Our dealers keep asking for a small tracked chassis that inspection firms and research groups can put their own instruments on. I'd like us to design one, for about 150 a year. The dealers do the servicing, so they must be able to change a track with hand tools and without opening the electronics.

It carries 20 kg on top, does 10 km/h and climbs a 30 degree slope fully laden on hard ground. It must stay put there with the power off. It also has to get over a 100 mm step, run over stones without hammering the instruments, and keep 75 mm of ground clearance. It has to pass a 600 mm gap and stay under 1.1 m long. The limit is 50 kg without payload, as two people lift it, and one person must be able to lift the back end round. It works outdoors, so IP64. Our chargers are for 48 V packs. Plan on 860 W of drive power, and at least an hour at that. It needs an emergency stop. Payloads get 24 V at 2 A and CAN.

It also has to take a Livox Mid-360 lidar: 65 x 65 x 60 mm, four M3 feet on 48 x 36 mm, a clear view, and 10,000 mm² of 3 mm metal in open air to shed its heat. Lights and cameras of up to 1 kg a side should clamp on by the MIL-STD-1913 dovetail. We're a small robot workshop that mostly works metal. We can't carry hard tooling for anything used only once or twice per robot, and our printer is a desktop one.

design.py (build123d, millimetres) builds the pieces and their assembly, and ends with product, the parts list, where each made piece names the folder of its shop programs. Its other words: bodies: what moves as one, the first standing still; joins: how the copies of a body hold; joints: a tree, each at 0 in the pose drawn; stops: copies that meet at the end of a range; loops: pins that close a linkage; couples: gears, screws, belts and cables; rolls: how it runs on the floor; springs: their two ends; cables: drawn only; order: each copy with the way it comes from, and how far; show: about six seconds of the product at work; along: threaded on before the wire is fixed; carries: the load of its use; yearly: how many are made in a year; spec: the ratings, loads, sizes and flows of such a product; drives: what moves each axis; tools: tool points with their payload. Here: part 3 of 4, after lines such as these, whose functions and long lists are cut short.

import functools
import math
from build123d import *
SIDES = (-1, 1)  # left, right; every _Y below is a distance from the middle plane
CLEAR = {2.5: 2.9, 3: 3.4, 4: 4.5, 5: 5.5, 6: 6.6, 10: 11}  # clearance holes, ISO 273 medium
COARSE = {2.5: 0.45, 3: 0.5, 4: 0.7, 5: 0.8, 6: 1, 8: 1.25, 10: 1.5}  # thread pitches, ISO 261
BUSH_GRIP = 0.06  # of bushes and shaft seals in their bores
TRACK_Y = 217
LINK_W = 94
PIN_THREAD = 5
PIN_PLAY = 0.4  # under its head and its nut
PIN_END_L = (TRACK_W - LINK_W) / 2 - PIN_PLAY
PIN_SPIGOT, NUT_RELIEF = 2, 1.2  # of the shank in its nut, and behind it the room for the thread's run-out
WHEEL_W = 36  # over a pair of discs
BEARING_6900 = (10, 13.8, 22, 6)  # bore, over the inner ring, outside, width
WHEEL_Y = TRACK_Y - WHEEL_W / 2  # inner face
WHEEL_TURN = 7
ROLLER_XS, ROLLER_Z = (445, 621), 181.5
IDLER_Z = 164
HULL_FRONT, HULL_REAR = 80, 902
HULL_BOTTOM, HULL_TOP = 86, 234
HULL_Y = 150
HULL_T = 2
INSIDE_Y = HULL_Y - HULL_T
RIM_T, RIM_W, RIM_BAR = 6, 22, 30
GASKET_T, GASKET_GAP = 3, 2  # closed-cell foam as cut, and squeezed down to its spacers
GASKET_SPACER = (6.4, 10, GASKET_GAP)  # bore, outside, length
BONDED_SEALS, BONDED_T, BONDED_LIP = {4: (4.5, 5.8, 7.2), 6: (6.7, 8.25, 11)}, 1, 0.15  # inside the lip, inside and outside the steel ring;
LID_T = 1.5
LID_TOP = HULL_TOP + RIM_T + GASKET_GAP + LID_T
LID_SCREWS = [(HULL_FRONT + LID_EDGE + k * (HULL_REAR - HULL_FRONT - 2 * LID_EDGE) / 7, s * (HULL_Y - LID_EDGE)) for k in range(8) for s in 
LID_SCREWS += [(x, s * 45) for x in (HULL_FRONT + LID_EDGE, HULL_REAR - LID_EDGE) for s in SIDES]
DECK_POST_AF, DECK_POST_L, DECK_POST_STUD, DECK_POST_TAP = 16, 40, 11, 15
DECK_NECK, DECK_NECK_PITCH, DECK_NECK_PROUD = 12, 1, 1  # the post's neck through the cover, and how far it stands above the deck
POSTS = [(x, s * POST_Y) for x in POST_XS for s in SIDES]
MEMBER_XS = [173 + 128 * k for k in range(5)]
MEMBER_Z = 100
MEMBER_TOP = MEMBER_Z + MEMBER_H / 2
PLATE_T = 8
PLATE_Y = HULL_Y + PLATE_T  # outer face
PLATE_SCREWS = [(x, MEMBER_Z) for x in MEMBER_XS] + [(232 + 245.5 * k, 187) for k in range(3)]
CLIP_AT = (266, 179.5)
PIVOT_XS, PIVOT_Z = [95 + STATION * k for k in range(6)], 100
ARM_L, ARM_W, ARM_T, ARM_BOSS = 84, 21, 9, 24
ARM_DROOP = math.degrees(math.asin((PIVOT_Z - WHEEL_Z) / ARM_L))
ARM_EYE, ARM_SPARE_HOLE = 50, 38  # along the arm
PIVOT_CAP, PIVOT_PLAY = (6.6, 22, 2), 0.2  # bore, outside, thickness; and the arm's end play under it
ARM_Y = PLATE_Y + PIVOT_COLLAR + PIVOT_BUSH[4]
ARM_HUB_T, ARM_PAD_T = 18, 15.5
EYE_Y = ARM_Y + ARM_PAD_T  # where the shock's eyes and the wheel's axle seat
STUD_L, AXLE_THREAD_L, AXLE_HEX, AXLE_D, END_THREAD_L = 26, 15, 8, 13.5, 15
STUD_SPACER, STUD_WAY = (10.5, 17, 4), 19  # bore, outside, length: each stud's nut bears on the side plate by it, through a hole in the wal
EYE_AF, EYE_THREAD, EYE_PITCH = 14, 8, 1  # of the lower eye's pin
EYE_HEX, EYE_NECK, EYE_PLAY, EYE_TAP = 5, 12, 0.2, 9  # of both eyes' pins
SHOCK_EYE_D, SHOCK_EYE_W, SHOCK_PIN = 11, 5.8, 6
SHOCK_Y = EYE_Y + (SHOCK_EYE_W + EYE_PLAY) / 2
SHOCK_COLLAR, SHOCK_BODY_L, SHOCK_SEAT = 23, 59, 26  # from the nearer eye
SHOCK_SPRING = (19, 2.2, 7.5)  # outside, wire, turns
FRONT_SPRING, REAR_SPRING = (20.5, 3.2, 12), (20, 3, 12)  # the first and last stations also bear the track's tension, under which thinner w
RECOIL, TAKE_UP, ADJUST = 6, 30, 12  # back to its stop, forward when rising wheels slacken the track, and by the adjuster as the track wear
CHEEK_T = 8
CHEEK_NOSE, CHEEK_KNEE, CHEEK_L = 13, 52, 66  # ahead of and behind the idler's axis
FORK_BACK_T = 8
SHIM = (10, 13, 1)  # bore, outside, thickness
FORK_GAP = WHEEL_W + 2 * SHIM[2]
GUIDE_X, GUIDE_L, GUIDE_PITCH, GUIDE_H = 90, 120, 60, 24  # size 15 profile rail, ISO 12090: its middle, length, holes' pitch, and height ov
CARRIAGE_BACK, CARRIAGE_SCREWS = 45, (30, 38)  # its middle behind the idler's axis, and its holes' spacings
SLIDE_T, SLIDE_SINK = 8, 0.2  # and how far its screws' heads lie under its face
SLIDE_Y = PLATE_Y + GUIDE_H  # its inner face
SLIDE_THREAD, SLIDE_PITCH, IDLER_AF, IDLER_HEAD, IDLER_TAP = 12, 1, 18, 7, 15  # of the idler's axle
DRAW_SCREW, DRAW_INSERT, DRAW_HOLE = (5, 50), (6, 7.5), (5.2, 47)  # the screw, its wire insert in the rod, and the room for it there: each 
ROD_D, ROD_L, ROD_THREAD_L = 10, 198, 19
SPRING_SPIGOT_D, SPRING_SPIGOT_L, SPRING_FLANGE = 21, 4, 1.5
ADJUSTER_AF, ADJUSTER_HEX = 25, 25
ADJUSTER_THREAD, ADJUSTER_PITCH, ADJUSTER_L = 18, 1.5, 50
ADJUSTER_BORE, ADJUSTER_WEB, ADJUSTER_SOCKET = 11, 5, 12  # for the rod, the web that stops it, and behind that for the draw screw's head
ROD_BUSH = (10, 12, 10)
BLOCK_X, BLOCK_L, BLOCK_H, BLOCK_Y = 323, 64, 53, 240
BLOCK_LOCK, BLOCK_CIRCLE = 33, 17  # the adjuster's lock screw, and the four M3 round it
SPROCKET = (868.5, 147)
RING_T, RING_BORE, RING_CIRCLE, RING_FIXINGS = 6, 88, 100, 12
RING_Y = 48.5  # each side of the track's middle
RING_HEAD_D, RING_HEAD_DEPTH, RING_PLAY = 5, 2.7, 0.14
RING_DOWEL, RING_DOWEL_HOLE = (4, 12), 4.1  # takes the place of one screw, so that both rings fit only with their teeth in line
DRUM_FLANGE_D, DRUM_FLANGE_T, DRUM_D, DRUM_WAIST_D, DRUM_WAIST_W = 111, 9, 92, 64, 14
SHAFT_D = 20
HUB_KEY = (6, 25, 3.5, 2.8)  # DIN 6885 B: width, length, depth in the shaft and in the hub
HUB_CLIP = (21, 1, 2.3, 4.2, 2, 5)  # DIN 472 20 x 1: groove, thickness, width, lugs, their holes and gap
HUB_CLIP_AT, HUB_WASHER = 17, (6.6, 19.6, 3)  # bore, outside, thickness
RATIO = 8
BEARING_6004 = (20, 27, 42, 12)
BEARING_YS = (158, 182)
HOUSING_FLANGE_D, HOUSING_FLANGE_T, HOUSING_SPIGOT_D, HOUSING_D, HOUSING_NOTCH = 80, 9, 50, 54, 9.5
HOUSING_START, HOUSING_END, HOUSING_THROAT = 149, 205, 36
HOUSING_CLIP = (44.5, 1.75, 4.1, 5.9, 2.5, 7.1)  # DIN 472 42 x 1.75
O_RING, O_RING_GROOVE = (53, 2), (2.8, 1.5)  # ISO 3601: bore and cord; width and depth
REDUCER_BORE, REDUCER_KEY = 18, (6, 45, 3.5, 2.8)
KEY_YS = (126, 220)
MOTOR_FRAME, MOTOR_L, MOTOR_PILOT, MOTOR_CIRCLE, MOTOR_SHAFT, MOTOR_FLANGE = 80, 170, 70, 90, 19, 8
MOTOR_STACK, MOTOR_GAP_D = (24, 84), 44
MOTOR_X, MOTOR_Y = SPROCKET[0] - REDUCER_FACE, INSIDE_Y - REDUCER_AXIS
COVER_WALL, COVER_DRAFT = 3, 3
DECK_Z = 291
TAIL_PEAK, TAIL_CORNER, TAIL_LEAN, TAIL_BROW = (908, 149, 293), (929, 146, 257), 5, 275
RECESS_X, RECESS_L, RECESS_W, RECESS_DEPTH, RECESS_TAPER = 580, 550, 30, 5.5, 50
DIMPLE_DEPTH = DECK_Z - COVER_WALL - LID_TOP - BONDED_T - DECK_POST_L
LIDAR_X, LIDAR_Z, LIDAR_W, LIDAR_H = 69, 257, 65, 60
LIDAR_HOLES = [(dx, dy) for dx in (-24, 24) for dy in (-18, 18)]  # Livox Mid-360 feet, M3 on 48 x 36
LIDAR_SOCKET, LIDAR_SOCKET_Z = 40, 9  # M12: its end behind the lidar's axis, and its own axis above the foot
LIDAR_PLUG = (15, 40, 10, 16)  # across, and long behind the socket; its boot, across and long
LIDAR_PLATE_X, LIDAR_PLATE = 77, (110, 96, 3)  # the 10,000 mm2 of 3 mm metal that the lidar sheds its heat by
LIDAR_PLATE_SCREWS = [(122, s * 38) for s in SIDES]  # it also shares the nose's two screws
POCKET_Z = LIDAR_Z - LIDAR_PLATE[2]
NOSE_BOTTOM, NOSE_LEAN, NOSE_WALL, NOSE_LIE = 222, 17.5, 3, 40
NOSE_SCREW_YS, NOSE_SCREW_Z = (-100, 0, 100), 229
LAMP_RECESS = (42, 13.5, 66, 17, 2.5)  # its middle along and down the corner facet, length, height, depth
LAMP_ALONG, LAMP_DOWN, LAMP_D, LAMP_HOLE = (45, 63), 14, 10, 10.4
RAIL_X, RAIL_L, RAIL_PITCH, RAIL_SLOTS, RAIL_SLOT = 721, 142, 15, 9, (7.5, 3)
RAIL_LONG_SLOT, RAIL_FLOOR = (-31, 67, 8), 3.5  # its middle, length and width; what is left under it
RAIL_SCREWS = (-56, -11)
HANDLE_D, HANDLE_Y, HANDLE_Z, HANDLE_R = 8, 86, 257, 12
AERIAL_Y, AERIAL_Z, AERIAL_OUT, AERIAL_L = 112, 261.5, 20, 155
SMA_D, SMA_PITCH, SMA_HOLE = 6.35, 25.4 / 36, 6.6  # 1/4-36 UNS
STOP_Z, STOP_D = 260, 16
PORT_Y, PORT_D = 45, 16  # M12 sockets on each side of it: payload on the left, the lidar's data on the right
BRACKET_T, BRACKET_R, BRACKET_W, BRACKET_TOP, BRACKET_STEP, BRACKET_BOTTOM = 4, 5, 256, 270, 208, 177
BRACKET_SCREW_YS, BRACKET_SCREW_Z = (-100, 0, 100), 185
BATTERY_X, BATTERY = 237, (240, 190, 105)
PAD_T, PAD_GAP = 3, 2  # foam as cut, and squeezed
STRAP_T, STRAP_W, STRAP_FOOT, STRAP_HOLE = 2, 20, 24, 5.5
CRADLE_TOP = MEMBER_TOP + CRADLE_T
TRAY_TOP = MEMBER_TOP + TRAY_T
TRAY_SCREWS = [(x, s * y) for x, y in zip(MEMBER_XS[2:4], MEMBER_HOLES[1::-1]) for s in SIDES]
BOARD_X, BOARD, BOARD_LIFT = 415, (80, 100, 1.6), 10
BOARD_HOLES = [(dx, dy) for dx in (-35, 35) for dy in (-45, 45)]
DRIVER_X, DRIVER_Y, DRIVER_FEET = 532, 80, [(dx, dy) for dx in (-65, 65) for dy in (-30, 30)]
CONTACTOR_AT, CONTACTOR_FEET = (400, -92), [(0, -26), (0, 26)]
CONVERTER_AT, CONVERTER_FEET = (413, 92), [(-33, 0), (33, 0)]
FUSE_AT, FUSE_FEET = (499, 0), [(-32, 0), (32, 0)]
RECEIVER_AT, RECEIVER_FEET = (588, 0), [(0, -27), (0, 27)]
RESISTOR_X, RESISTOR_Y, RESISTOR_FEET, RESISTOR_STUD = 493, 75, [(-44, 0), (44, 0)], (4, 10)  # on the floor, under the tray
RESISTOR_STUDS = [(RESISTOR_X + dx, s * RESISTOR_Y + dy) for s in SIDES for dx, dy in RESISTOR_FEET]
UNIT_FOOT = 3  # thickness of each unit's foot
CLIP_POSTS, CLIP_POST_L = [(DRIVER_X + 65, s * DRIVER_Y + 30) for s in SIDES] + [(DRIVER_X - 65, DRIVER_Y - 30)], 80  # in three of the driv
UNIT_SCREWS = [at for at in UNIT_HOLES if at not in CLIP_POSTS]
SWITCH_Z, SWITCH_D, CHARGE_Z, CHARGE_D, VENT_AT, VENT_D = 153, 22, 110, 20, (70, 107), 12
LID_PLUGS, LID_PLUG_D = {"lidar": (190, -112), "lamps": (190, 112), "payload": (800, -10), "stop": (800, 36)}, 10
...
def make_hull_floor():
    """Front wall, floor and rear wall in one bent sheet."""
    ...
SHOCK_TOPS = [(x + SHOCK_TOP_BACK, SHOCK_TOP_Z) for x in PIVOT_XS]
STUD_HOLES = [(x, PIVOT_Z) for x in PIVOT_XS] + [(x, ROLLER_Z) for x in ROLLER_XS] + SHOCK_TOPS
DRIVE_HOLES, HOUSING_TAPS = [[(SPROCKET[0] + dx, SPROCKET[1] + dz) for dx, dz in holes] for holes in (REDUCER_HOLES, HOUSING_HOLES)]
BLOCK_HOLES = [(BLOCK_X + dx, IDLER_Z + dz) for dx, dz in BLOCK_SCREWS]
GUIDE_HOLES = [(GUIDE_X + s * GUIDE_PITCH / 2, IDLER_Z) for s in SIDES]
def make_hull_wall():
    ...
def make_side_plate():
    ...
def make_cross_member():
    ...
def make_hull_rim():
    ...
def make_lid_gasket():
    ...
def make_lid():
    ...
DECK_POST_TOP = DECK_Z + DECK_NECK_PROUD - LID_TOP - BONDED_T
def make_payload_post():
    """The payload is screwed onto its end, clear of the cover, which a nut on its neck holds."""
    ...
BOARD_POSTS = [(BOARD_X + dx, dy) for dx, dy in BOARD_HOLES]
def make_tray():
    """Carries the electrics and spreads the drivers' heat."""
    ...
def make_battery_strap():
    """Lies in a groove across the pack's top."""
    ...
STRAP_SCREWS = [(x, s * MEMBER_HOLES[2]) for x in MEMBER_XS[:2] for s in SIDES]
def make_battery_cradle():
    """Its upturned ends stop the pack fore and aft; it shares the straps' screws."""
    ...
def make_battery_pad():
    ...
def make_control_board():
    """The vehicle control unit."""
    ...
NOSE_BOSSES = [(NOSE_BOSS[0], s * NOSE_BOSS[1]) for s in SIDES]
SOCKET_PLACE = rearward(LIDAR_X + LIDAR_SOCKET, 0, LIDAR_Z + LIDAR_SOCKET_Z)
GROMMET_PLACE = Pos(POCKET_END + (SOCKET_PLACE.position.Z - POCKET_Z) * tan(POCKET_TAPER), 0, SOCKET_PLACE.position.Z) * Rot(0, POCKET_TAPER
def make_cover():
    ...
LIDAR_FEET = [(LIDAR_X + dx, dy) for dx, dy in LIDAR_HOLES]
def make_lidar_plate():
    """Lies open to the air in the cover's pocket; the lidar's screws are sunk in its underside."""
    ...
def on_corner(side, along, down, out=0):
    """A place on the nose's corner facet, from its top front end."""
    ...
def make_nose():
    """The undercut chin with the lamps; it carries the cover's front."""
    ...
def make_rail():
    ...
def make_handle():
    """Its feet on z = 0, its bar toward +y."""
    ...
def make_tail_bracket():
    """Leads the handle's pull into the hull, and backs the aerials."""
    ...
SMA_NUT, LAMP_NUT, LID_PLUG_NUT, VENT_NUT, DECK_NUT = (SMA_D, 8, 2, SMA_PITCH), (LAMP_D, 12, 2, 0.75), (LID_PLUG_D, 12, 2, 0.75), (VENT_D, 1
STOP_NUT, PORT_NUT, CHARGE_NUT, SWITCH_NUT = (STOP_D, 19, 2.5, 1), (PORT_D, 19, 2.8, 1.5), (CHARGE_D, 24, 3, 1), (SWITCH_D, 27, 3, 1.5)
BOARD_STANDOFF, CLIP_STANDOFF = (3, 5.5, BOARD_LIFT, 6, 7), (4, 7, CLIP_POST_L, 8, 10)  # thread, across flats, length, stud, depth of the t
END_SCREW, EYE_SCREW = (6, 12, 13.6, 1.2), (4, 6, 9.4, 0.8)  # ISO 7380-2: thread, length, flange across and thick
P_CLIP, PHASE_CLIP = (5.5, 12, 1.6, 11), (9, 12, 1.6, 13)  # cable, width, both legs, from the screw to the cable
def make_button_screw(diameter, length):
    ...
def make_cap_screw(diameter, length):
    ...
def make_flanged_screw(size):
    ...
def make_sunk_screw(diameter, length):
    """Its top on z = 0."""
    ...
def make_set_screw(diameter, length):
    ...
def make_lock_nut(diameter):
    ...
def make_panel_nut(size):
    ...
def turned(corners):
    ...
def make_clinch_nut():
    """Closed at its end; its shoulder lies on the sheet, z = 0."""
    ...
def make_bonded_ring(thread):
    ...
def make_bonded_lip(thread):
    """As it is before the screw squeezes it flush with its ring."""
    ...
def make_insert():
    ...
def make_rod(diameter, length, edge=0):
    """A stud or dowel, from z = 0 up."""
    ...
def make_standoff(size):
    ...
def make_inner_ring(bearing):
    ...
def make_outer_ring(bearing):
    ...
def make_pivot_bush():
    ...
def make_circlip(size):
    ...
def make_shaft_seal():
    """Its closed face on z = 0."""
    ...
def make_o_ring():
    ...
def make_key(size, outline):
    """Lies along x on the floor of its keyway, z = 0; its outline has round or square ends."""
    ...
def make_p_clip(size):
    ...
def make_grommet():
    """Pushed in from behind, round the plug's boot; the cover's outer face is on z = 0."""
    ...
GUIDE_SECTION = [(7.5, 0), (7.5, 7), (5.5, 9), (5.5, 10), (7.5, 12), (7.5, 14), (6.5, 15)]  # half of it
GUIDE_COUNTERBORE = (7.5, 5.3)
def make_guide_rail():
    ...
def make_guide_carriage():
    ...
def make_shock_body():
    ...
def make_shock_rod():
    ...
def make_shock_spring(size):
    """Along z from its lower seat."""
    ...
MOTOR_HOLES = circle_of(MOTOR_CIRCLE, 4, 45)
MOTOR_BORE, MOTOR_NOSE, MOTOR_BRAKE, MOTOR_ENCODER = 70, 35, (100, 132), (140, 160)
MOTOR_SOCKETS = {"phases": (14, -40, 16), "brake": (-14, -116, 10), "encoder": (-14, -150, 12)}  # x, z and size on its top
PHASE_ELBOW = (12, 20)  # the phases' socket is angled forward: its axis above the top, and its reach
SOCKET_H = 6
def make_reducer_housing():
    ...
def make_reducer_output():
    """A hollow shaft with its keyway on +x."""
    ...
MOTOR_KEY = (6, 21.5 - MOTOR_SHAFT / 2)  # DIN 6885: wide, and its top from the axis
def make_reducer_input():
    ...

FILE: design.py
def make_motor_housing():
    with BuildPart() as housing:
        with BuildSketch():
            RectangleRounded(MOTOR_FRAME, MOTOR_FRAME, 4)
            with Locations(*MOTOR_HOLES):
                Circle(CLEAR[5] / 2, mode=Mode.SUBTRACT)
        extrude(amount=-MOTOR_FLANGE)
        with BuildSketch():
            Rectangle(MOTOR_FRAME, MOTOR_FRAME)
            with Locations(*circle_of(MOTOR_CIRCLE + 14, 4, 45)):
                Circle(14, mode=Mode.SUBTRACT)
        extrude(amount=-MOTOR_L)
        Cylinder(MOTOR_PILOT / 2, 3, align=UP)
        for x, z, size in MOTOR_SOCKETS.values():
            extrude(discs([(x, z)], size, Plane.XZ), amount=-MOTOR_FRAME / 2 - SOCKET_H)
        x, z, size = MOTOR_SOCKETS["phases"]
        with Locations((x, MOTOR_FRAME / 2 + PHASE_ELBOW[0], z)):
            Box(size, size, size)
            Cylinder(size / 2 - 1, PHASE_ELBOW[1], align=DOWN)
        with Locations((0, 0, -MOTOR_STACK[0] + 8)):
            Cylinder(MOTOR_BORE / 2, MOTOR_STACK[1] - MOTOR_STACK[0] + 16, align=DOWN, mode=Mode.SUBTRACT)
        with Locations((0, 0, -MOTOR_BRAKE[0])):
            Cylinder(MOTOR_BORE / 2, MOTOR_L - MOTOR_BRAKE[0] - 3, align=DOWN, mode=Mode.SUBTRACT)
        with Locations((0, 0, 3)):
            Hole(MOTOR_SHAFT / 2 + 0.03, MOTOR_BRAKE[1])
    return housing.part


def motor_ring(bore, outside, span):
    return turned([(bore / 2, -span[1]), (outside / 2, -span[1]), (outside / 2, -span[0]), (bore / 2, -span[0])])


def make_motor_stator():
    return motor_ring(MOTOR_GAP_D + 1, MOTOR_BORE, MOTOR_STACK)


def make_motor_brake():
    return motor_ring(MOTOR_SHAFT + 0.5, MOTOR_BORE, MOTOR_BRAKE)


def make_motor_encoder():
    return motor_ring(MOTOR_SHAFT + 0.5, 48, (MOTOR_BRAKE[1], MOTOR_ENCODER[1]))


def make_motor_rotor():
    with BuildPart() as rotor:
        with Locations((0, 0, MOTOR_NOSE)):
            Cylinder(MOTOR_SHAFT / 2, MOTOR_NOSE + MOTOR_ENCODER[1], align=DOWN)
            Box(MOTOR_KEY[1], MOTOR_KEY[0], 25, align=(Align.MIN, Align.CENTER, Align.MAX))
        with Locations((0, 0, -MOTOR_STACK[0])):
            Cylinder(MOTOR_GAP_D / 2, MOTOR_STACK[1] - MOTOR_STACK[0], align=DOWN)
    return rotor.part


# Electrical units: the foot, the case and the terminals on its top, each with x, y and size

DRIVER = ((140, 90), (120, 90, 34), {"plus": (-48, 10, 9), "minus": (-48, -10, 9), "CAN": (-48, 32, 8), "phases": (20, 12, 14), "encoder": (45, -12, 10), "resistor": (-15, 0, 8)})
CONTACTOR = ((40, 62), (40, 40, 52), {"in": (-10, -10, 9), "out": (10, -10, 9), "coil": (0, 12, 7)})
CONVERTER = ((76, 50), (56, 50, 28), {"plus": (18, 12, 6), "minus": (-18, 12, 6), "out": (0, -12, 8)})
FUSE = ((74, 26), (54, 26, 22), {"in": (-16, 0, 9), "out": (16, 0, 9)})
RECEIVER = ((30, 64), (30, 44, 16), {"left": (7, -12, 6), "right": (7, 12, 6), "data": (-7, 0, 7)})
RESISTOR, RESISTOR_LEAD = ((100, 70, 2), (76, 70, 12)), (10, 7, 8)  # its lead leaves the +y side: x, z and size
BATTERY_POSTS = {"plus": (0, 80, 12), "minus": (60, 80, 12), "charge": (-50, 80, 10)}  # y, z and size on its rear face
SWITCH_BODY, SWITCH_POSTS = (40, 30), (-11, 11)


def unit(sizes, feet):
    foot, case, terminals = sizes
    with BuildPart() as body:
        with BuildSketch():
            RectangleRounded(*foot, 2)
            with Locations(*feet):
                Circle(CLEAR[4] / 2, mode=Mode.SUBTRACT)
        extrude(amount=UNIT_FOOT)
        with BuildSketch():
            RectangleRounded(*case[:2], 2)
        extrude(amount=case[2])
        for x, y, size in terminals.values():
            extrude(discs([(x, y)], size), amount=case[2] + SOCKET_H)
    return body.part


def make_brake_resistor():
    (foot, case), (x, z, size) = RESISTOR, RESISTOR_LEAD
    with BuildPart() as body:
        Box(*foot, align=UP)
        Box(*case, align=UP)
        extrude(discs(RESISTOR_FEET, CLEAR[4]), amount=foot[2], mode=Mode.SUBTRACT)
        extrude(discs([(x, z)], size, Plane.XZ), amount=-case[1] / 2 - SOCKET_H)
    return body.part


def make_battery():
    length, width, height = BATTERY
    with BuildPart() as pack:
        for low, xs, span in ((STRAP_T, [0], length), (0, [0], MEMBER_XS[1] - MEMBER_XS[0] - STRAP_W - 1), (0, [s * (length / 2 - 22.75) for s in SIDES], 45.5)):
            with BuildSketch(*[Plane.YZ.offset(x) for x in xs]):
                RectangleRounded(width, height - low, 4, align=(Align.CENTER, Align.MIN))
            extrude(amount=span / 2, both=True)
        for y, z, size in BATTERY_POSTS.values():
            extrude(discs([(y, z)], size, Plane.YZ), amount=length / 2 + SOCKET_H)
    return pack.part


def make_main_switch():
    """Seats on the inside of the wall, z = 0."""
    with BuildPart() as switch:
        Box(SWITCH_BODY[0], SWITCH_BODY[0], SWITCH_BODY[1], align=DOWN)
        extrude(discs([(x, 0) for x in SWITCH_POSTS], 9), amount=-SWITCH_BODY[1] - SOCKET_H)
        Cylinder(SWITCH_D / 2, 10, align=UP)
        Box(6, SWITCH_D - 2, 24, align=UP)
    return switch.part


def panel_part(diameter, behind, head):
    """A threaded barrel behind a head that seats on z = 0."""
    return turned([(0, -behind), (diameter / 2, -behind), (diameter / 2, 0), *head, (0, head[-1][1])])


CHARGE_L, VENT_L, STOP_L, LAMP_L = 14, 8, 26, 14
LAMP_SEAL, LAMP_LIFT = (LAMP_D, 12, 0.8), 0.65  # bore, outside, thickness; and as squeezed


def make_charge_socket():
    return panel_part(CHARGE_D, CHARGE_L, [(12, 0), (12, 2), (10, 2), (10, 4), (11.5, 4), (11.5, 12), (10, 13)])


def make_vent():
    return panel_part(VENT_D, VENT_L, [(8.5, 0), (8.5, 5), (7, 7)])


def make_stop_button():
    return panel_part(STOP_D, STOP_L, [(11, 0), (11, 6), (7, 6), (7, 11), (15, 11), (15, 17), (12, 20), (6, 21)])


LID_PLUG, LID_COAX, PORT = (LID_PLUG_NUT, 10, 8, 9), (SMA_NUT, 10, SMA_D, 9), (PORT_NUT, 12, 15, 14)  # its nut; its length behind the seat; across and long ahead of it


def make_bulkhead_socket(size):
    """Its hexagon seats on z = 0."""
    (diameter, flats, _, _), rear, across, ahead = size
    with BuildPart() as socket:
        Cylinder(diameter / 2, rear, align=DOWN)
        extrude(hexagon(flats), amount=3)
        Cylinder(across / 2, ahead, align=UP)
    return socket.part


def make_lamp():
    return panel_part(LAMP_D, LAMP_L, [(6, 0), (6, 0.8), (4.5, 1.2), (3, 1.8)])


# Lidar and aerials

LIDAR_BASE_H, LIDAR_RING, LIDAR_DOME_D = 30, (55, 39), 46
LIDAR_THREAD_L = 7  # of its plug, M12 x 1
LIDAR_SLOTS, LIDAR_SLOT = 9, (3.5, 7, 6)  # width, pitch, depth
LIDAR_RIB_ZS, LIDAR_RIB = (32, 35), (0.5, 1)  # between the ribs of its ring: depth and width

SMA_BEHIND, SMA_AHEAD, SMA_SEAT = 10, 14, COVER_WALL + BRACKET_T
AERIAL_D, AERIAL_TIP_D, AERIAL_HEEL, AERIAL_NUT = 13, 6, 7, 3


def make_lidar_base():
    width, pitch, depth = LIDAR_SLOT
    with BuildPart() as base:
        with BuildSketch():
            RectangleRounded(LIDAR_W, LIDAR_W, 3)
        extrude(amount=LIDAR_BASE_H)
        chamfer(base.edges().group_by(Axis.Z)[-1], 2.5)
        with BuildSketch():  # cooling fins
            with GridLocations(pitch, LIDAR_W, LIDAR_SLOTS, 2):
                Rectangle(width, 2 * depth)
            with Locations((-LIDAR_W / 2, 0)), GridLocations(0, pitch, 1, LIDAR_SLOTS - 2):
                Rectangle(2 * depth, width)
        extrude(amount=LIDAR_BASE_H, mode=Mode.SUBTRACT)
        Cylinder(LIDAR_RING[0] / 2, LIDAR_RING[1], align=UP)
        with BuildSketch(Plane.XZ):
            with Locations(*[(LIDAR_RING[0] / 2, z) for z in LIDAR_RIB_ZS]):
                Rectangle(2 * LIDAR_RIB[0], LIDAR_RIB[1], align=(Align.CENTER, Align.MIN))
        revolve(axis=Axis.Z, mode=Mode.SUBTRACT)
        with BuildSketch(Plane.XZ):  # the socket's hood
            Polygon((LIDAR_W / 2 - 1, 1), (LIDAR_SOCKET, 1), (LIDAR_SOCKET, LIDAR_BASE_H - 9), (LIDAR_W / 2 - 4, LIDAR_BASE_H), align=None)
        extrude(amount=10, both=True)
        extrude(discs([(0, LIDAR_SOCKET_Z)], 12, Plane.YZ.offset(LIDAR_SOCKET)), amount=-LIDAR_THREAD_L - 1, mode=Mode.SUBTRACT)
        extrude(discs(LIDAR_HOLES, 3), amount=7, mode=Mode.SUBTRACT)
    return base.part


def make_lidar_window():
    with BuildPart() as dome:
        with Locations((0, 0, LIDAR_H - LIDAR_DOME_D / 2)):
            Sphere(LIDAR_DOME_D / 2)
        split(bisect_by=Plane.XY.offset(LIDAR_RING[1]))
    return dome.part


def make_lidar_plug():
    """Its coupling ring seats on z = 0."""
    across, length, boot, boot_l = LIDAR_PLUG
    return panel_part(12, LIDAR_THREAD_L, [(across / 2, 0), (across / 2, length - boot_l - 2), (boot / 2, length - boot_l), (boot / 2, length)])


def make_aerial_socket():
    """SMA bulkhead socket; its hexagon seats on z = 0."""
    with BuildPart() as socket:
        Cylinder(SMA_D / 2, SMA_AHEAD, align=UP)
        extrude(hexagon(8), amount=-2.5)
        Cylinder(2.2, SMA_BEHIND, align=DOWN)
    return socket.part


def make_aerial():
    """The cover's face is on z = 0; the whip is set upright."""
    with BuildPart() as aerial:
        revolve(half_section([(SMA_D / 2, AERIAL_NUT), (4.5, AERIAL_NUT), (4.5, AERIAL_OUT), (0, AERIAL_OUT), (0, SMA_AHEAD - SMA_SEAT), (SMA_D / 2, SMA_AHEAD - SMA_SEAT)]), Axis.Z)
        with Locations(Pos(0, 0, AERIAL_OUT) * Rot(TAIL_LEAN - 90, 0, 0) * Pos(0, 0, -AERIAL_HEEL)):
            add(turned([(0, 0), (AERIAL_D / 2, 0), (AERIAL_D / 2, 22), (AERIAL_D / 2 - 0.5, 23), (AERIAL_TIP_D / 2, AERIAL_L - 1), (AERIAL_TIP_D / 2 - 1, AERIAL_L), (0, AERIAL_L)]))
    return aerial.part


# Places

STATIONS = [(s, x) for s in SIDES for x in PIVOT_XS]
ROAD_WHEELS = [(s, on_arm(x, ARM_L)) for s, x in STATIONS]
ROLLERS = [(s, (x, ROLLER_Z)) for s in SIDES for x in ROLLER_XS]
IDLERS = [(s, (IDLER_X, IDLER_Z)) for s in SIDES]
WHEELS = ROAD_WHEELS + ROLLERS + IDLERS
TRACKS = [(s, pin, way) for s in SIDES for pin, way in zip(PINS, LINK_HEADINGS)]
LOWER_EYES, UPPER_EYES = [(s, on_arm(x, ARM_EYE)) for s, x in STATIONS], [(s, at) for s in SIDES for at in SHOCK_TOPS]
PIVOTS = [(s, (x, PIVOT_Z)) for s, x in STATIONS]
STUDS = [(s, at) for s in SIDES for at in STUD_HOLES]
SHOCKS = {kind: [k for k, (_, x) in enumerate(STATIONS) if x in xs] for kind, xs in (("Front shock", PIVOT_XS[:1]), ("Shock", PIVOT_XS[1:-1]), ("Rear shock", PIVOT_XS[-1:]))}  # the stations of each kind
PLATE_FIXINGS = [(s, at) for s in SIDES for at in PLATE_SCREWS]
PLATE_NUTS = [(s, at) for s, at in PLATE_FIXINGS if at[1] != MEMBER_Z]
RAIL_FIXINGS = [on_slope(s, RAIL_X + along, -RECESS_DEPTH) for s in SIDES for along in RAIL_SCREWS]
LAMPS = [on_corner(s, along, LAMP_DOWN, -LAMP_RECESS[4]) for s in SIDES for along in LAMP_ALONG]
NOSE_FIXINGS = [(rearward(HULL_FRONT, y, NOSE_SCREW_Z), HULL_T + BONDED_T) for y in NOSE_SCREW_YS] + [(Pos(*at, POCKET_Z - COVER_WALL), COVER_WALL + LIDAR_PLATE[2]) for at in NOSE_BOSSES]
NOSE_SEALS, LID_SEALS, POST_SEALS = [rearward(HULL_FRONT + HULL_T, y, NOSE_SCREW_Z) for y in NOSE_SCREW_YS], *[[Pos(*at, LID_TOP) for at in points] for points in (LID_SCREWS, POSTS)]
SWITCH_PLACE, CHARGE_PLACE, VENT_PLACE = rearward(HULL_REAR - HULL_T, 0, SWITCH_Z), rearward(HULL_REAR, 0, CHARGE_Z), rearward(HULL_REAR, *VENT_AT)
BATTERY_PLACE, BOARD_PLACE = Pos(BATTERY_X, 0, CRADLE_TOP + PAD_GAP), Pos(BOARD_X, 0, TRAY_TOP + BOARD_LIFT)
RESISTORS = [Pos(RESISTOR_X, s * RESISTOR_Y, HULL_BOTTOM + HULL_T) * Rot(0, 0, 90 - 90 * s) for s in SIDES]
PLUG_PLACES, COAX_PLACES = [[Pos(*at, LID_TOP) for at in points] for points in (LID_PLUGS.values(), LID_COAXES)]
*SOCKET_PLACES, STOP_SOCKET_PLACE = PLUG_PLACES
PAYLOAD_PLACE, DATA_PLACE = [on_tail(s * PORT_Y, STOP_Z) for s in SIDES]
FLIP = Rot(180, 0, 0)


def behind(place, depth):
    """Faces the other way, a depth behind a place."""
    return place * Pos(0, 0, -depth) * FLIP


def both_faces(side, at, turn=0):
    """The two outer faces of a wheel, each looking into it."""
    return [outward(side, at, WHEEL_Y, turn), inward(side, at, WHEEL_Y + WHEEL_W, turn)]


def shock_places(kind):
    """Of the bodies, the rods and the springs."""
    stations = SHOCKS[kind]
    rods = [outward(*LOWER_EYES[k], SHOCK_Y, SHOCK_HEADING) for k in stations]
    return [outward(*UPPER_EYES[k], SHOCK_Y, SHOCK_HEADING + 180) for k in stations], rods, [rod * Pos(SHOCK_SEAT, 0, 0) * Rot(0, 90, 0) for rod in rods]


def on_shaft(side, y, turn=KEYWAY_TURN):
    return outward(side, SPROCKET, y, turn)


def both_rings(side):
    return [on_shaft(side, TRACK_Y + RING_Y, RING_TURN), on_shaft(side, TRACK_Y - RING_Y, RING_TURN) * FLIP]


def on_rod(side, x):
    return rearward(x, side * TRACK_Y, IDLER_Z)


def on_motor(side):
    return rearward(MOTOR_X, side * MOTOR_Y, SPROCKET[1])


def on_tray(at):
    return Pos(*at, TRAY_TOP)


LINK_PLACES = [Pos(x, s * TRACK_Y, z) * Rot(0, -way, 0) for s, (x, z), way in TRACKS]
DRAW_HEAD_X = ROD_END + RECOIL + ADJUSTER_WEB + TAKE_UP
POST_TOPS = [on_tray(at) * Pos(0, 0, UNIT_FOOT + CLIP_POST_L) for at in CLIP_POSTS]
PHASE_CLIPS, LEAD_CLIP = [top * Rot(0, 0, -90) for top in POST_TOPS[:2]], POST_TOPS[2] * Rot(0, 0, 180)

if __name__ == "__main__":
    assembly = Compound(children=[
        Pos() * make_hull_floor(),  # Hull floor-1
        *[outward(-1, (0, 0), INSIDE_Y), inward(1, (0, 0), HULL_Y)] * make_hull_wall(),  # Hull wall
        *[Pos(x, 0, MEMBER_Z) for x in MEMBER_XS] * make_cross_member(),  # Cross member
        Pos(0, 0, HULL_TOP) * make_hull_rim(),  # Hull rim-1
        *[forward(HULL_REAR - HULL_T, y, BRACKET_SCREW_Z) for y in BRACKET_SCREW_YS] * make_clinch_nut(),  # Clinch nut
        *[Pos(*at, HULL_BOTTOM) for at in RESISTOR_STUDS] * make_rod(*RESISTOR_STUD),  # Clinch stud
        *[outward(-1, (0, 0), HULL_Y), inward(1, (0, 0), PLATE_Y)] * make_side_plate(),  # Side plate
        *[outward(s, at, PLATE_Y) for s, at in PLATE_FIXINGS] * make_button_screw(4, 20),  # Plate screw
        *[inward(s, at, INSIDE_Y) for s, at in PLATE_NUTS] * make_lock_nut(4),  # Plate nut

        *[outward(s, at, PLATE_Y) for s, at in PIVOTS] * make_pivot_pin(),  # Pivot pin
        *[outward(s, at, PLATE_Y) for s, at in ROLLERS] * make_roller_axle(),  # Roller axle
        *[outward(s, at, PLATE_Y) for s, at in UPPER_EYES] * make_shock_post(),  # Shock post
        *[inward(s, at, HULL_Y) for s, at in STUDS] * sleeve(*STUD_SPACER, 0),  # Stud spacer
        *[inward(s, at, HULL_Y - STUD_SPACER[2]) for s, at in STUDS] * make_lock_nut(10),  # Stud nut
        *[outward(s, at, ARM_Y, -ARM_DROOP) for s, at in PIVOTS] * make_arm(),  # Arm
        *[face for s, at in PIVOTS for face in (inward(s, at, ARM_Y), outward(s, at, ARM_Y + ARM_HUB_T))] * make_pivot_bush(),  # Pivot bush
        *[outward(s, at, PLATE_Y + JOURNAL_END) for s, at in PIVOTS] * sleeve(*PIVOT_CAP, 0),  # Pivot cap
        *[outward(s, at, PLATE_Y + JOURNAL_END + PIVOT_CAP[2]) for s, at in PIVOTS] * make_flanged_screw(END_SCREW),  # Pivot screw
        *[outward(s, at, EYE_Y, -ARM_DROOP) for s, at in ROAD_WHEELS] * make_wheel_axle(),  # Wheel axle
        *[outward(s, at, ARM_Y + ARM_T, -ARM_DROOP) for s, at in LOWER_EYES] * make_eye_pin(),  # Eye pin
        *shock_places("Front shock")[0] * make_shock_body(),  # Front shock body
        *shock_places("Front shock")[1] * make_shock_rod(),  # Front shock rod
        *shock_places("Front shock")[2] * make_shock_spring(FRONT_SPRING),  # Front shock spring
        *shock_places("Shock")[0] * make_shock_body(),  # Shock body
        *shock_places("Shock")[1] * make_shock_rod(),  # Shock rod
        *shock_places("Shock")[2] * make_shock_spring(SHOCK_SPRING),  # Shock spring
        *shock_places("Rear shock")[0] * make_shock_body(),  # Rear shock body
        *shock_places("Rear shock")[1] * make_shock_rod(),  # Rear shock rod
        *shock_places("Rear shock")[2] * make_shock_spring(REAR_SPRING),  # Rear shock spring
        *[outward(s, at, EYE_Y + SHOCK_EYE_W + EYE_PLAY) for s, at in LOWER_EYES + UPPER_EYES] * make_flanged_screw(EYE_SCREW),  # Eye screw

        *[face for s, at in ROAD_WHEELS + ROLLERS for face in both_faces(s, at, WHEEL_TURN)] * make_wheel_disc(),  # Wheel disc
        *[face for s, at in IDLERS for face in both_faces(s, at)] * make_idler_disc(),  # Idler disc
        *[face for s, at in WHEELS for face in both_faces(s, at)] * make_bearing_cup(),  # Bearing cup
        *[face for s, at in WHEELS for face in both_faces(s, at)] * make_outer_ring(BEARING_6900),  # Wheel bearing outer ring
        *[face for s, at in WHEELS for face in both_faces(s, at)] * make_inner_ring(BEARING_6900),  # Wheel bearing inner ring
        *[outward(s, at, TRACK_Y) for s, at in WHEELS] * make_hub_sleeve(),  # Hub sleeve
        *[outward(s, at, WHEEL_Y + BEARING_6900[3]) for s, at in WHEELS] * make_bearing_spacer(),  # Bearing spacer
        *[outward(s, at, WHEEL_Y + WHEEL_W) for s, at in ROAD_WHEELS] * make_flanged_screw(END_SCREW),  # Wheel screw
        *[outward(s, at, WHEEL_Y + WHEEL_W) for s, at in ROLLERS] * make_flanged_screw(END_SCREW),  # Roller screw

        *[outward(s, at, TRACK_Y + k * (FORK_GAP + CHEEK_T) / 2) for s, at in IDLERS for k in SIDES] * make_fork_cheek(),  # Fork cheek
        *[on_rod(s, FORK_BACK_X) for s in SIDES] * make_fork_back(),  # Fork back
        *[on_rod(s, FORK_BACK_X + FORK_BACK_T) * Pos(*at) for s in SIDES for at in FORK_SCREWS] * make_button_screw(4, 16),  # Fork screw
        *[outward(s, at, SLIDE_Y) for s, at in IDLERS] * make_idler_axle(),  # Idler axle
        *[outward(s, at, SLIDE_Y) for s, at in IDLERS] * make_idler_slide(),  # Idler slide
        *[outward(s, at, SLIDE_Y + SLIDE_T - SLIDE_SINK) * Pos(*hole) for s, at in IDLERS for hole in SLIDE_HOLES] * make_sunk_screw(5, 16),  # Slide screw
        *[outward(s, (IDLER_X + CARRIAGE_BACK, IDLER_Z), PLATE_Y) for s in SIDES] * make_guide_carriage(),  # Guide carriage
        *[outward(s, (GUIDE_X, IDLER_Z), PLATE_Y) for s in SIDES] * make_guide_rail(),  # Guide rail
        *[outward(s, at, PLATE_Y + GUIDE_SECTION[-1][1] - GUIDE_COUNTERBORE[1]) for s in SIDES for at in GUIDE_HOLES] * make_cap_screw(4, 16),  # Guide screw
        *[face * FLIP for s, at in IDLERS for face in both_faces(s, at)] * sleeve(*SHIM, 0),  # Idler shim
        *[forward(IDLER_X - CHEEK_NOSE, s * TRACK_Y + k * (FORK_GAP + CHEEK_T) / 2, IDLER_Z) for s in SIDES for k in SIDES] * make_set_screw(4, 8),  # Axle set screw
        *[on_rod(s, FORK_BACK_X + FORK_BACK_T) for s in SIDES] * make_tension_rod(),  # Tension rod
        *[on_rod(s, FORK_BACK_X) * FLIP for s in SIDES] * make_lock_nut(8),  # Rod nut
        *[on_rod(s, ROD_END) * FLIP for s in SIDES] * sleeve(DRAW_SCREW[0], *DRAW_INSERT, 0),  # Draw insert
        *[on_rod(s, DRAW_HEAD_X) for s in SIDES] * make_cap_screw(*DRAW_SCREW),  # Draw screw
        *[on_rod(s, FORK_BACK_X + FORK_BACK_T) for s in SIDES] * make_spring_seat(),  # Spring seat
        *[on_rod(s, SPRING_X) for s in SIDES] * make_tension_spring(),  # Tension spring
        *[on_rod(s, BLOCK_X) * FLIP * Rot(0, 0, 30) for s in SIDES] * make_adjuster(),  # Adjuster
        *[on_rod(s, BLOCK_X - ADJUSTER_HEX - SPRING_SPIGOT_L) for s in SIDES] * sleeve(ROD_BUSH[0], ROD_BUSH[1] + BUSH_GRIP, ROD_BUSH[2]),  # Rod bush
        *[outward(s, (BLOCK_X, IDLER_Z), PLATE_Y) for s in SIDES] * make_tensioner_block(),  # Tensioner block
        *[outward(s, (BLOCK_X + BLOCK_LOCK, IDLER_Z), TRACK_Y + ADJUSTER_THREAD / 2 + 12) for s in SIDES] * make_set_screw(8, 12),  # Adjuster lock screw
        *[inward(s, at, INSIDE_Y) for s in SIDES for at in BLOCK_HOLES] * make_cap_screw(5, 20),  # Block screw

        *[on_shaft(s, INSIDE_Y, 180) for s in SIDES] * make_reducer_housing(),  # Reducer housing
        *[on_shaft(s, INSIDE_Y) for s in SIDES] * make_reducer_output(),  # Reducer output
        *[on_motor(s) for s in SIDES] * make_reducer_input(),  # Reducer input
        *[on_motor(s) for s in SIDES] * make_motor_housing(),  # Motor housing
        *[on_motor(s) for s in SIDES] * make_motor_stator(),  # Motor stator
        *[on_motor(s) for s in SIDES] * make_motor_rotor(),  # Motor rotor
        *[on_motor(s) for s in SIDES] * make_motor_brake(),  # Motor brake
        *[on_motor(s) for s in SIDES] * make_motor_encoder(),  # Motor encoder
        *[behind(on_motor(s) * Pos(*at), MOTOR_FLANGE) for s in SIDES for at in MOTOR_HOLES] * make_cap_screw(5, 20),  # Motor screw
        *[outward(s, at, PLATE_Y) for s in SIDES for at in DRIVE_HOLES] * make_cap_screw(5, 20),  # Reducer screw
        *[on_shaft(s, 0, 0) for s in SIDES] * make_drive_housing(),  # Drive housing
        *[on_shaft(s, PLATE_Y + O_RING_GROOVE[1] / 2) for s in SIDES] * make_o_ring(),  # Housing O-ring
        *[outward(s, at, PLATE_Y + HOUSING_FLANGE_T) for s in SIDES for at in HOUSING_TAPS] * make_cap_screw(5, 16),  # Housing screw
        *[on_shaft(s, 0) for s in SIDES] * make_drive_shaft(),  # Drive shaft
        *[on_shaft(s, y) for s in SIDES for y in BEARING_YS] * make_outer_ring(BEARING_6004),  # Drive bearing outer ring
        *[on_shaft(s, y) for s in SIDES for y in BEARING_YS] * make_inner_ring(BEARING_6004),  # Drive bearing inner ring
        *[on_shaft(s, CLIP_Y + 0.2, 90) for s in SIDES] * make_circlip(HOUSING_CLIP),  # Housing circlip
        *[on_shaft(s, HOUSING_END) * FLIP for s in SIDES] * make_shaft_seal(),  # Shaft seal
        *[on_shaft(s, CLIP_Y) for s in SIDES] * make_seal_sleeve(),  # Seal sleeve
        *[on_shaft(s, KEY_YS[0]) * Pos(REDUCER_BORE / 2 - REDUCER_KEY[2], 0) * Rot(0, 90, 0) for s in SIDES] * make_key(REDUCER_KEY, SlotOverall),  # Reducer key
        *[on_shaft(s, KEY_YS[1]) * Pos(SHAFT_D / 2 - HUB_KEY[2], 0) * Rot(0, 90, 0) for s in SIDES] * make_key(HUB_KEY, Rectangle),  # Hub key
        *[on_shaft(s, TRACK_Y) for s in SIDES] * make_sprocket_hub(),  # Sprocket hub
        *[on_shaft(s, TRACK_Y, RING_TURN) for s in SIDES] * make_sprocket_drum(),  # Sprocket drum
        *[ring * Pos(*RING_DOWEL_AT, -DRUM_FLANGE_T) for s in SIDES for ring in both_rings(s)] * make_rod(*RING_DOWEL, 0.4),  # Ring dowel
        *[ring for s in SIDES for ring in both_rings(s)] * make_sprocket_ring(),  # Sprocket ring
        *[ring * Pos(*at, RING_T - RING_HEAD_DEPTH) for s in SIDES for ring in both_rings(s) for at in RING_HOLES] * make_cap_screw(2.5, 10),  # Ring screw
        *[on_shaft(s, TRACK_Y + HUB_CLIP_AT) for s in SIDES] * make_circlip(HUB_CLIP),  # Hub circlip
        *[on_shaft(s, TRACK_Y + HUB_CLIP_AT + HUB_CLIP[1]) for s in SIDES] * make_hub_washer(),  # Hub washer
        *[on_shaft(s, TRACK_Y + HUB_CLIP_AT + HUB_CLIP[1] + HUB_WASHER[2]) for s in SIDES] * make_cap_screw(6, 16),  # Hub screw with thread lock

        *LINK_PLACES * make_track_link(),  # Track link
        *LINK_PLACES * make_track_pad(),  # Track pad
        *[outward(s, pin, TRACK_Y + LINK_W / 2 + PIN_PLAY, way) for s, pin, way in TRACKS] * make_track_pin(),  # Track pin
        *[inward(s, pin, TRACK_Y - LINK_W / 2 - PIN_PLAY, way) for s, pin, way in TRACKS] * make_pin_nut(),  # Pin nut

        *RESISTORS * make_brake_resistor(),  # Brake resistor
        *[Pos(*at, HULL_BOTTOM + HULL_T + RESISTOR[0][2]) for at in RESISTOR_STUDS] * make_lock_nut(4),  # Resistor nut
        Pos(0, 0, MEMBER_TOP) * make_tray(),  # Tray-1
        *[on_tray(at) for at in TRAY_SCREWS] * make_button_screw(4, 12),  # Tray screw with thread lock
        *[on_tray((DRIVER_X, s * DRIVER_Y)) for s in SIDES] * unit(DRIVER, DRIVER_FEET),  # Motor driver
        on_tray(CONTACTOR_AT) * unit(CONTACTOR, CONTACTOR_FEET),  # Contactor-1
        on_tray(CONVERTER_AT) * unit(CONVERTER, CONVERTER_FEET),  # Converter-1
        on_tray(FUSE_AT) * unit(FUSE, FUSE_FEET),  # Fuse-1
        on_tray(RECEIVER_AT) * unit(RECEIVER, RECEIVER_FEET),  # Receiver-1
        *[on_tray(at) * Pos(0, 0, UNIT_FOOT) for at in UNIT_SCREWS] * make_button_screw(4, 8),  # Unit screw with nylon patch
        *[on_tray(at) for at in BOARD_POSTS] * make_standoff(BOARD_STANDOFF),  # Board standoff
        *[top * Pos(0, 0, -CLIP_POST_L) for top in POST_TOPS] * make_standoff(CLIP_STANDOFF),  # Clip standoff
        *PHASE_CLIPS * make_p_clip(PHASE_CLIP),  # Phase clip
        *[top * Pos(0, 0, P_CLIP[2]) for top in POST_TOPS] * make_button_screw(4, 8),  # Standoff screw with nylon patch
        BOARD_PLACE * make_control_board(),  # Control board-1
        *[BOARD_PLACE * Pos(*at, BOARD[2]) for at in BOARD_HOLES] * make_button_screw(3, 8),  # Board screw with thread lock
        Pos() * make_battery_cradle(),  # Battery cradle-1
        *[Pos(x, 0, CRADLE_TOP) for x in MEMBER_XS[:2]] * make_battery_pad(),  # Battery pad
        BATTERY_PLACE * make_battery(),  # Battery-1
        *[Pos(x, 0, CRADLE_TOP) for x in MEMBER_XS[:2]] * make_battery_strap(),  # Battery strap
        *[Pos(*at, CRADLE_TOP + STRAP_T) for at in STRAP_SCREWS] * make_button_screw(4, 12),  # Strap screw with thread lock
        SWITCH_PLACE * make_main_switch(),  # Main switch-1
        SWITCH_PLACE * Pos(0, 0, HULL_T) * make_panel_nut(SWITCH_NUT),  # Switch nut-1
        CHARGE_PLACE * make_charge_socket(),  # Charge socket-1
        behind(CHARGE_PLACE, HULL_T) * make_panel_nut(CHARGE_NUT),  # Charge socket nut-1
        VENT_PLACE * make_vent(),  # Vent-1
        behind(VENT_PLACE, HULL_T) * make_panel_nut(VENT_NUT),  # Vent nut-1
        *[*[inward(s, CLIP_AT, INSIDE_Y, -90) for s in SIDES], LEAD_CLIP] * make_p_clip(P_CLIP),  # Cable clip

        *[outward(s, CLIP_AT, HULL_Y) for s in SIDES] * make_button_screw(4, 12),  # Clip screw
        *[inward(s, CLIP_AT, INSIDE_Y - P_CLIP[2]) for s in SIDES] * make_lock_nut(4),  # Clip nut

        Pos(0, 0, HULL_TOP + RIM_T - (GASKET_T - GASKET_GAP) / 2) * make_lid_gasket(),  # Lid gasket-1
        *[Pos(*at, HULL_TOP + RIM_T) for at in LID_SCREWS + POSTS] * sleeve(*GASKET_SPACER, 0),  # Gasket spacer
        Pos(0, 0, LID_TOP - LID_T) * make_lid(),  # Lid-1
        *(LID_SEALS + NOSE_SEALS) * make_bonded_ring(4),  # Screw seal ring
        *(LID_SEALS + NOSE_SEALS) * make_bonded_lip(4),  # Screw seal lip
        *POST_SEALS * make_bonded_ring(6),  # Post seal ring
        *POST_SEALS * make_bonded_lip(6),  # Post seal lip
        *[Pos(*at, LID_TOP + BONDED_T) for at in LID_SCREWS] * make_button_screw(4, 12),  # Lid screw
        *SOCKET_PLACES * make_bulkhead_socket(LID_PLUG),  # Lid socket
        STOP_SOCKET_PLACE * make_bulkhead_socket(LID_PLUG),  # Stop socket-1
        *[behind(place, LID_T) for place in PLUG_PLACES] * make_panel_nut(LID_PLUG_NUT),  # Lid socket nut
        *COAX_PLACES * make_bulkhead_socket(LID_COAX),  # Coax coupler
        *[behind(place, LID_T) for place in COAX_PLACES] * make_panel_nut(SMA_NUT),  # Coax coupler nut
        *[Pos(*at, LID_TOP + BONDED_T) for at in POSTS] * make_payload_post(),  # Payload post
        Rot(0, 0, -NOSE_LIE) * make_nose(),  # Nose-1
        *[place for place, _ in NOSE_FIXINGS] * make_insert(),  # Nose insert
        *[place * Pos(0, 0, wall) for place, wall in NOSE_FIXINGS] * make_button_screw(4, 12),  # Nose screw
        *LAMPS * sleeve(*LAMP_SEAL, 0),  # Lamp seal
        *[place * Pos(0, 0, LAMP_LIFT) for place in LAMPS] * make_lamp(),  # Lamp
        *[behind(place, NOSE_WALL) for place in LAMPS] * make_panel_nut(LAMP_NUT),  # Lamp nut
        Pos() * make_cover(),  # Cover-1
        *[Pos(*at, DECK_Z - DIMPLE_DEPTH) for at in POSTS] * make_panel_nut(DECK_NUT),  # Deck nut
        *[on_slope(s, RAIL_X, -RECESS_DEPTH) for s in SIDES] * make_rail(),  # Rail
        *[place * Pos(0, 0, RAIL_FLOOR) for place in RAIL_FIXINGS] * make_button_screw(4, 12),  # Rail screw
        *[behind(place, COVER_WALL) for place in RAIL_FIXINGS] * make_lock_nut(4),  # Rail nut
        Pos(LIDAR_X, 0, LIDAR_Z) * make_lidar_base(),  # Lidar base-1
        Pos(LIDAR_X, 0, LIDAR_Z) * make_lidar_window(),  # Lidar window-1
        *[behind(Pos(*at, LIDAR_Z), LIDAR_PLATE[2]) for at in LIDAR_FEET] * make_sunk_screw(3, 8),  # Lidar screw
        Pos(0, 0, POCKET_Z) * make_lidar_plate(),  # Lidar plate-1
        *[Pos(*at, LIDAR_Z) for at in LIDAR_PLATE_SCREWS] * make_button_screw(4, 12),  # Lidar plate screw
        *[behind(Pos(*at, POCKET_Z), COVER_WALL) for at in LIDAR_PLATE_SCREWS] * make_lock_nut(4),  # Lidar plate nut
        SOCKET_PLACE * make_lidar_plug(),  # Lidar plug-1
        GROMMET_PLACE * make_grommet(),  # Lidar grommet-1
        Pos() * make_tail_bracket(),  # Tail bracket-1
        *[rearward(HULL_REAR + BRACKET_T, y, BRACKET_SCREW_Z) for y in BRACKET_SCREW_YS] * make_cap_screw(5, 10),  # Bracket screw
        on_tail(0, HANDLE_Z, -COVER_WALL) * make_handle(),  # Handle-1
        *[behind(on_tail(s * HANDLE_Y, HANDLE_Z), SMA_SEAT) for s in SIDES] * make_cap_screw(5, 10),  # Handle screw with nylon patch
        on_tail(0, STOP_Z) * make_stop_button(),  # Emergency stop button-1
        behind(on_tail(0, STOP_Z), COVER_WALL) * make_panel_nut(STOP_NUT),  # Stop button nut-1
        PAYLOAD_PLACE * make_bulkhead_socket(PORT),  # Payload socket-1
        behind(PAYLOAD_PLACE, COVER_WALL) * make_panel_nut(PORT_NUT),  # Payload socket nut-1
        DATA_PLACE * make_bulkhead_socket(PORT),  # Data socket-1
        behind(DATA_PLACE, COVER_WALL) * make_panel_nut(PORT_NUT),  # Data socket nut-1
        *[on_tail(s * AERIAL_Y, AERIAL_Z, -SMA_SEAT) for s in SIDES] * make_aerial_socket(),  # Aerial socket
        *[on_tail(s * AERIAL_Y, AERIAL_Z) for s in SIDES] * make_panel_nut(SMA_NUT),  # Aerial socket nut
        *[on_tail(s * AERIAL_Y, AERIAL_Z) for s in SIDES] * make_aerial(),  # Aerial
    ])


# The pieces

ALUMINIUM, SHEET, STAINLESS, NYLON = "aluminium 6061-T6", "aluminium 5052-H32", "stainless steel 303", "PA6-GF30"
STRONG_ALUMINIUM = "aluminium 7075-T6"
ALLOY_STEEL = "alloy steel 42CrMo4"  # bought quenched and tempered
FOAM = "foam"  # soft closed-cell EPDM sponge
TUB, SHELL, DARK = "#262626 paint", "#5a5a5a plastic", "#303030 plastic"
FRAME, HUB, FORK, RING = [f"{colour} anodised aluminium" for colour in ("#585858", "#3c3c3c", "#303030", "#b4b0ab")]
BLACK, FLAKE, BRIGHT, NICKEL, GREY_FLAKE = "blackened steel", "#2a2a2a zinc flake", "stainless steel", "nickel", "#585858 zinc flake"
FRONT_SHOCK, SHOCK, REAR_SHOCK = [f"coil-over shock absorber, {SHOCK_OPEN:.0f} mm between {SHOCK_PIN} mm eyes, {SHOCK_STROKE:.1f} mm stroke with rubber stops, preset chrome-silicon spring {rate} N/mm, its collar set to {preload} N"
                                  for rate, preload in ((16.7, 200), (6.7, 12), (13.6, 160))]  # 298, 51 and 239 N as they stand
GUIDE = f"profile rail and carriage 15, flanged, {GUIDE_L} long, 11.4 kN, stainless, with double seals, scrapers, lubrication packs and hole caps"  # the caps are not drawn
REDUCER = f"right-angle planetary reducer {RATIO}:1, frame 60, {REDUCER_BORE} mm keyed hollow output, 40 N m continuous, 64 N m peak"
MOTOR = "brushless servo motor 48 V 1.1 kW 3.5 N m 3000 rpm (3500 at light load), frame 80, with 2500-line encoder and 4 N m 24 V spring brake"
LIDAR = "Livox Mid-360 lidar, 9 to 27 V 6.5 W, IP67"


def thread(male, diameter, start, end, pitch=None, at=(0, 0)):
    return {"male": male, "d": diameter, "pitch": pitch or COARSE[diameter], "from": [*at, start], "to": [*at, end]}


def made(name, material, finish, *threads):
    return {name: {"folder": name.lower().replace(" ", "_"), "material": material, "finish": finish, **({"threads": list(threads)} if threads else {})}}


def standard(size, finish, *names):
    return {name: {"bought": size, "finish": finish} for name in names}


def bought(name, what, material, finish, grams, *threads, **more):
    return {name: {"bought": what, "material": material, "finish": finish, "grams": grams, **({"threads": list(threads)} if threads else {}), **more}}


def flanged_screw(name, size, finish, grams):
    diameter, length = size[:2]
    return bought(name, f"flanged button head screw ISO 7380-2 M{diameter} x {length}, 10.9, with nylon patch", "steel", finish, grams, thread(True, diameter, 0, -length))


def bonded_seal(name, size, grams):
    what = f"bonded seal M{size}, {BONDED_SEALS[size][0]} x {BONDED_SEALS[size][2]} x {BONDED_T}, nitrile"
    return bought(f"{name} ring", what, "zinc steel", "zinc steel", grams) | bought(f"{name} lip", what, "rubber", "black rubber", 0.02)


def panel_nut(name, size):
    diameter, flats, high, pitch = size
    return bought(name, f"thin panel nut {diameter} x {pitch:.2f}, hexagon {flats}, brass", "brass", NICKEL, round((0.866 * flats**2 - 0.785 * diameter**2) * high * 0.0085, 1), thread(False, diameter, 0, high, pitch))


def panel_unit(name, nut, what, material, finish, grams, size, start, end):
    return bought(name, what, material, finish, grams, thread(True, size[0], start, end, size[3])) | panel_nut(nut, size)


def bulkhead_socket(name, what, grams, size):
    return panel_unit(name, f"{name} nut", what, "brass", NICKEL, grams, size[0], 0, -size[1])


def standoff(name, size, grams):
    diameter, flats, length, stud, depth = size
    return bought(name, f"male-female hexagon standoff M{diameter} x {length} + {stud}, {flats} across flats, steel", "steel", "zinc steel", grams, thread(True, diameter, 0, -stud), thread(False, diameter, length, length - depth))


def shock_absorber(name, what, spring_grams):
    return bought(f"{name} body", what, "aluminium", "aluminium", 22) | bought(f"{name} rod", what, "steel", "chrome", 14) | bought(f"{name} spring", what, "spring steel", "chrome", spring_grams)


PIECES = {
    **made("Hull floor", SHEET, TUB), **made("Hull wall", SHEET, TUB), **made("Hull rim", SHEET, TUB), **made("Cross member", ALUMINIUM, TUB),
    **made("Side plate", ALUMINIUM, FRAME, *[thread(False, size, 0, PLATE_T, at=at) for points, size in ((GUIDE_HOLES, 4), (HOUSING_TAPS, 5)) for at in points]),
    **made("Lid", SHEET, TUB), **made("Lid gasket", FOAM, "black rubber"), **made("Tray", SHEET, "aluminium"),
    **made("Payload post", STAINLESS, BRIGHT, thread(True, 6, -1.5, -DECK_POST_STUD), thread(True, DECK_NECK, DECK_POST_L + 1.5, DECK_POST_TOP, DECK_NECK_PITCH)),
    **made("Battery cradle", SHEET, "aluminium"), **made("Battery strap", SHEET, "aluminium"), **made("Battery pad", FOAM, "black rubber"), **made("Control board", "FR4", "green plastic"),
    **made("Cover", "ASA", SHELL), **made("Nose", "ASA", SHELL), **made("Lidar plate", SHEET, FORK), **made("Rail", ALUMINIUM, "aluminium"), **made("Handle", "stainless steel 304", "chrome"), **made("Tail bracket", SHEET, TUB),
    **made("Arm", STRONG_ALUMINIUM, FRAME, thread(False, 10, 0, ARM_PAD_T, at=(ARM_L, 0)), thread(False, EYE_THREAD, 0, ARM_T, EYE_PITCH, (ARM_EYE, 0))), **made("Pivot pin", ALLOY_STEEL, NICKEL), **made("Roller axle", STAINLESS, BRIGHT),
    **made("Wheel axle", ALLOY_STEEL, NICKEL, thread(True, 10, -2.5, -AXLE_THREAD_L)), **made("Shock post", ALLOY_STEEL, GREY_FLAKE), **made("Eye pin", ALLOY_STEEL, GREY_FLAKE, thread(True, EYE_THREAD, EYE_PIN_TAIL[-2][1], -ARM_T, EYE_PITCH)),
    **made("Wheel disc", NYLON, DARK), **made("Idler disc", NYLON, DARK), **made("Bearing cup", ALUMINIUM, FORK), **made("Hub sleeve", ALUMINIUM, FORK), **made("Bearing spacer", ALUMINIUM, "aluminium"),
    **made("Fork cheek", ALUMINIUM, FORK), **made("Fork back", ALUMINIUM, FORK, thread(False, 8, 0, FORK_BACK_T)),
    **made("Idler axle", ALLOY_STEEL, NICKEL, thread(True, SLIDE_THREAD, IDLER_AXLE_THREAD[1][1], IDLER_AXLE_THREAD[-1][1], SLIDE_PITCH)),
    **made("Idler slide", STRONG_ALUMINIUM, FRAME, thread(False, SLIDE_THREAD, 0, SLIDE_T, SLIDE_PITCH)),
    **made("Tension rod", STAINLESS, BRIGHT, thread(True, 8, -2.5, -ROD_THREAD_L), thread(False, DRAW_INSERT[0], ROD_L, ROD_L - DRAW_TAP, COARSE[DRAW_SCREW[0]])),
    **made("Tension spring", "spring steel", "#d8c520 paint"), **made("Spring seat", ALUMINIUM, FORK),
    **made("Adjuster", ALUMINIUM, FORK, thread(True, ADJUSTER_THREAD, -2.5, -ADJUSTER_L, ADJUSTER_PITCH)),
    **made("Tensioner block", ALUMINIUM, HUB, {"male": False, "d": ADJUSTER_THREAD, "pitch": ADJUSTER_PITCH, "from": [0, 0, BLOCK_AXIS], "to": [BLOCK_BORE, 0, BLOCK_AXIS]}),
    **made("Drive housing", ALUMINIUM, HUB), **made("Drive shaft", ALLOY_STEEL, BLACK), **made("Seal sleeve", "stainless steel 420", BRIGHT), **made("Hub washer", ALLOY_STEEL, FLAKE),
    **made("Sprocket hub", "steel C45", "#3c3c3c zinc flake"), **made("Sprocket drum", ALUMINIUM, HUB), **made("Sprocket ring", STRONG_ALUMINIUM, RING),
    **made("Track link", NYLON, DARK), **made("Track pad", "rubber NR", "#303030 rubber"), **made("Track pin", "stainless steel 304", BRIGHT, thread(True, PIN_THREAD, -PIN_SHANK - COARSE[PIN_THREAD], -PIN_L)),
    **made("Pin nut", "stainless steel 304", BRIGHT, thread(False, PIN_THREAD, PIN_SPIGOT + NUT_RELIEF, PIN_END_L)),

    **standard("ISO7380 M3x8", FLAKE, "Board screw with thread lock"), **standard("ISO7380 M4x8", FLAKE, "Unit screw with nylon patch", "Standoff screw with nylon patch"), **standard("ISO7380 M4x16", FLAKE, "Fork screw"), **standard("ISO7380 M4x20", FLAKE, "Plate screw"),
    **standard("ISO7380 M4x12", FLAKE, "Tray screw with thread lock", "Strap screw with thread lock", "Clip screw", "Lid screw", "Nose screw", "Rail screw", "Lidar plate screw"),
    **standard("ISO10642 M3x8", FLAKE, "Lidar screw"), **standard("ISO10642 M5x16", FLAKE, "Slide screw"), **standard("ISO4762 M4x16", FLAKE, "Guide screw"),
    **standard("ISO4762 M2.5x10", FLAKE, "Ring screw"), **standard("ISO4762 M5x10", FLAKE, "Bracket screw", "Handle screw with nylon patch"), **standard("ISO4762 M5x20", FLAKE, "Block screw", "Motor screw", "Reducer screw"),
    **standard("ISO4762 M5x16", FLAKE, "Housing screw"), **standard("ISO4762 M6x16", FLAKE, "Hub screw with thread lock"), **standard("ISO4026 M4x8", FLAKE, "Axle set screw"),
    **standard("ISO10511 M4", "zinc steel", "Plate nut", "Clip nut", "Rail nut", "Lidar plate nut", "Resistor nut"), **standard("ISO7040 M8", FLAKE, "Rod nut"), **standard("ISO7040 M10", "zinc steel", "Stud nut"),
    **standard("ORING 53x2", "black rubber", "Housing O-ring"), **standard("INSERT M4x8", "brass", "Nose insert"), **standard("ISO2338 4x12", BLACK, "Ring dowel"),
    **standard("STUD M4x10", "zinc steel", "Clinch stud"),
    # All bearings are 2RS, with rubber seals on both sides
    **standard("BEARING 6900", BLACK, "Wheel bearing outer ring", "Wheel bearing inner ring"), **standard("BEARING 6004", "steel", "Drive bearing outer ring", "Drive bearing inner ring"),
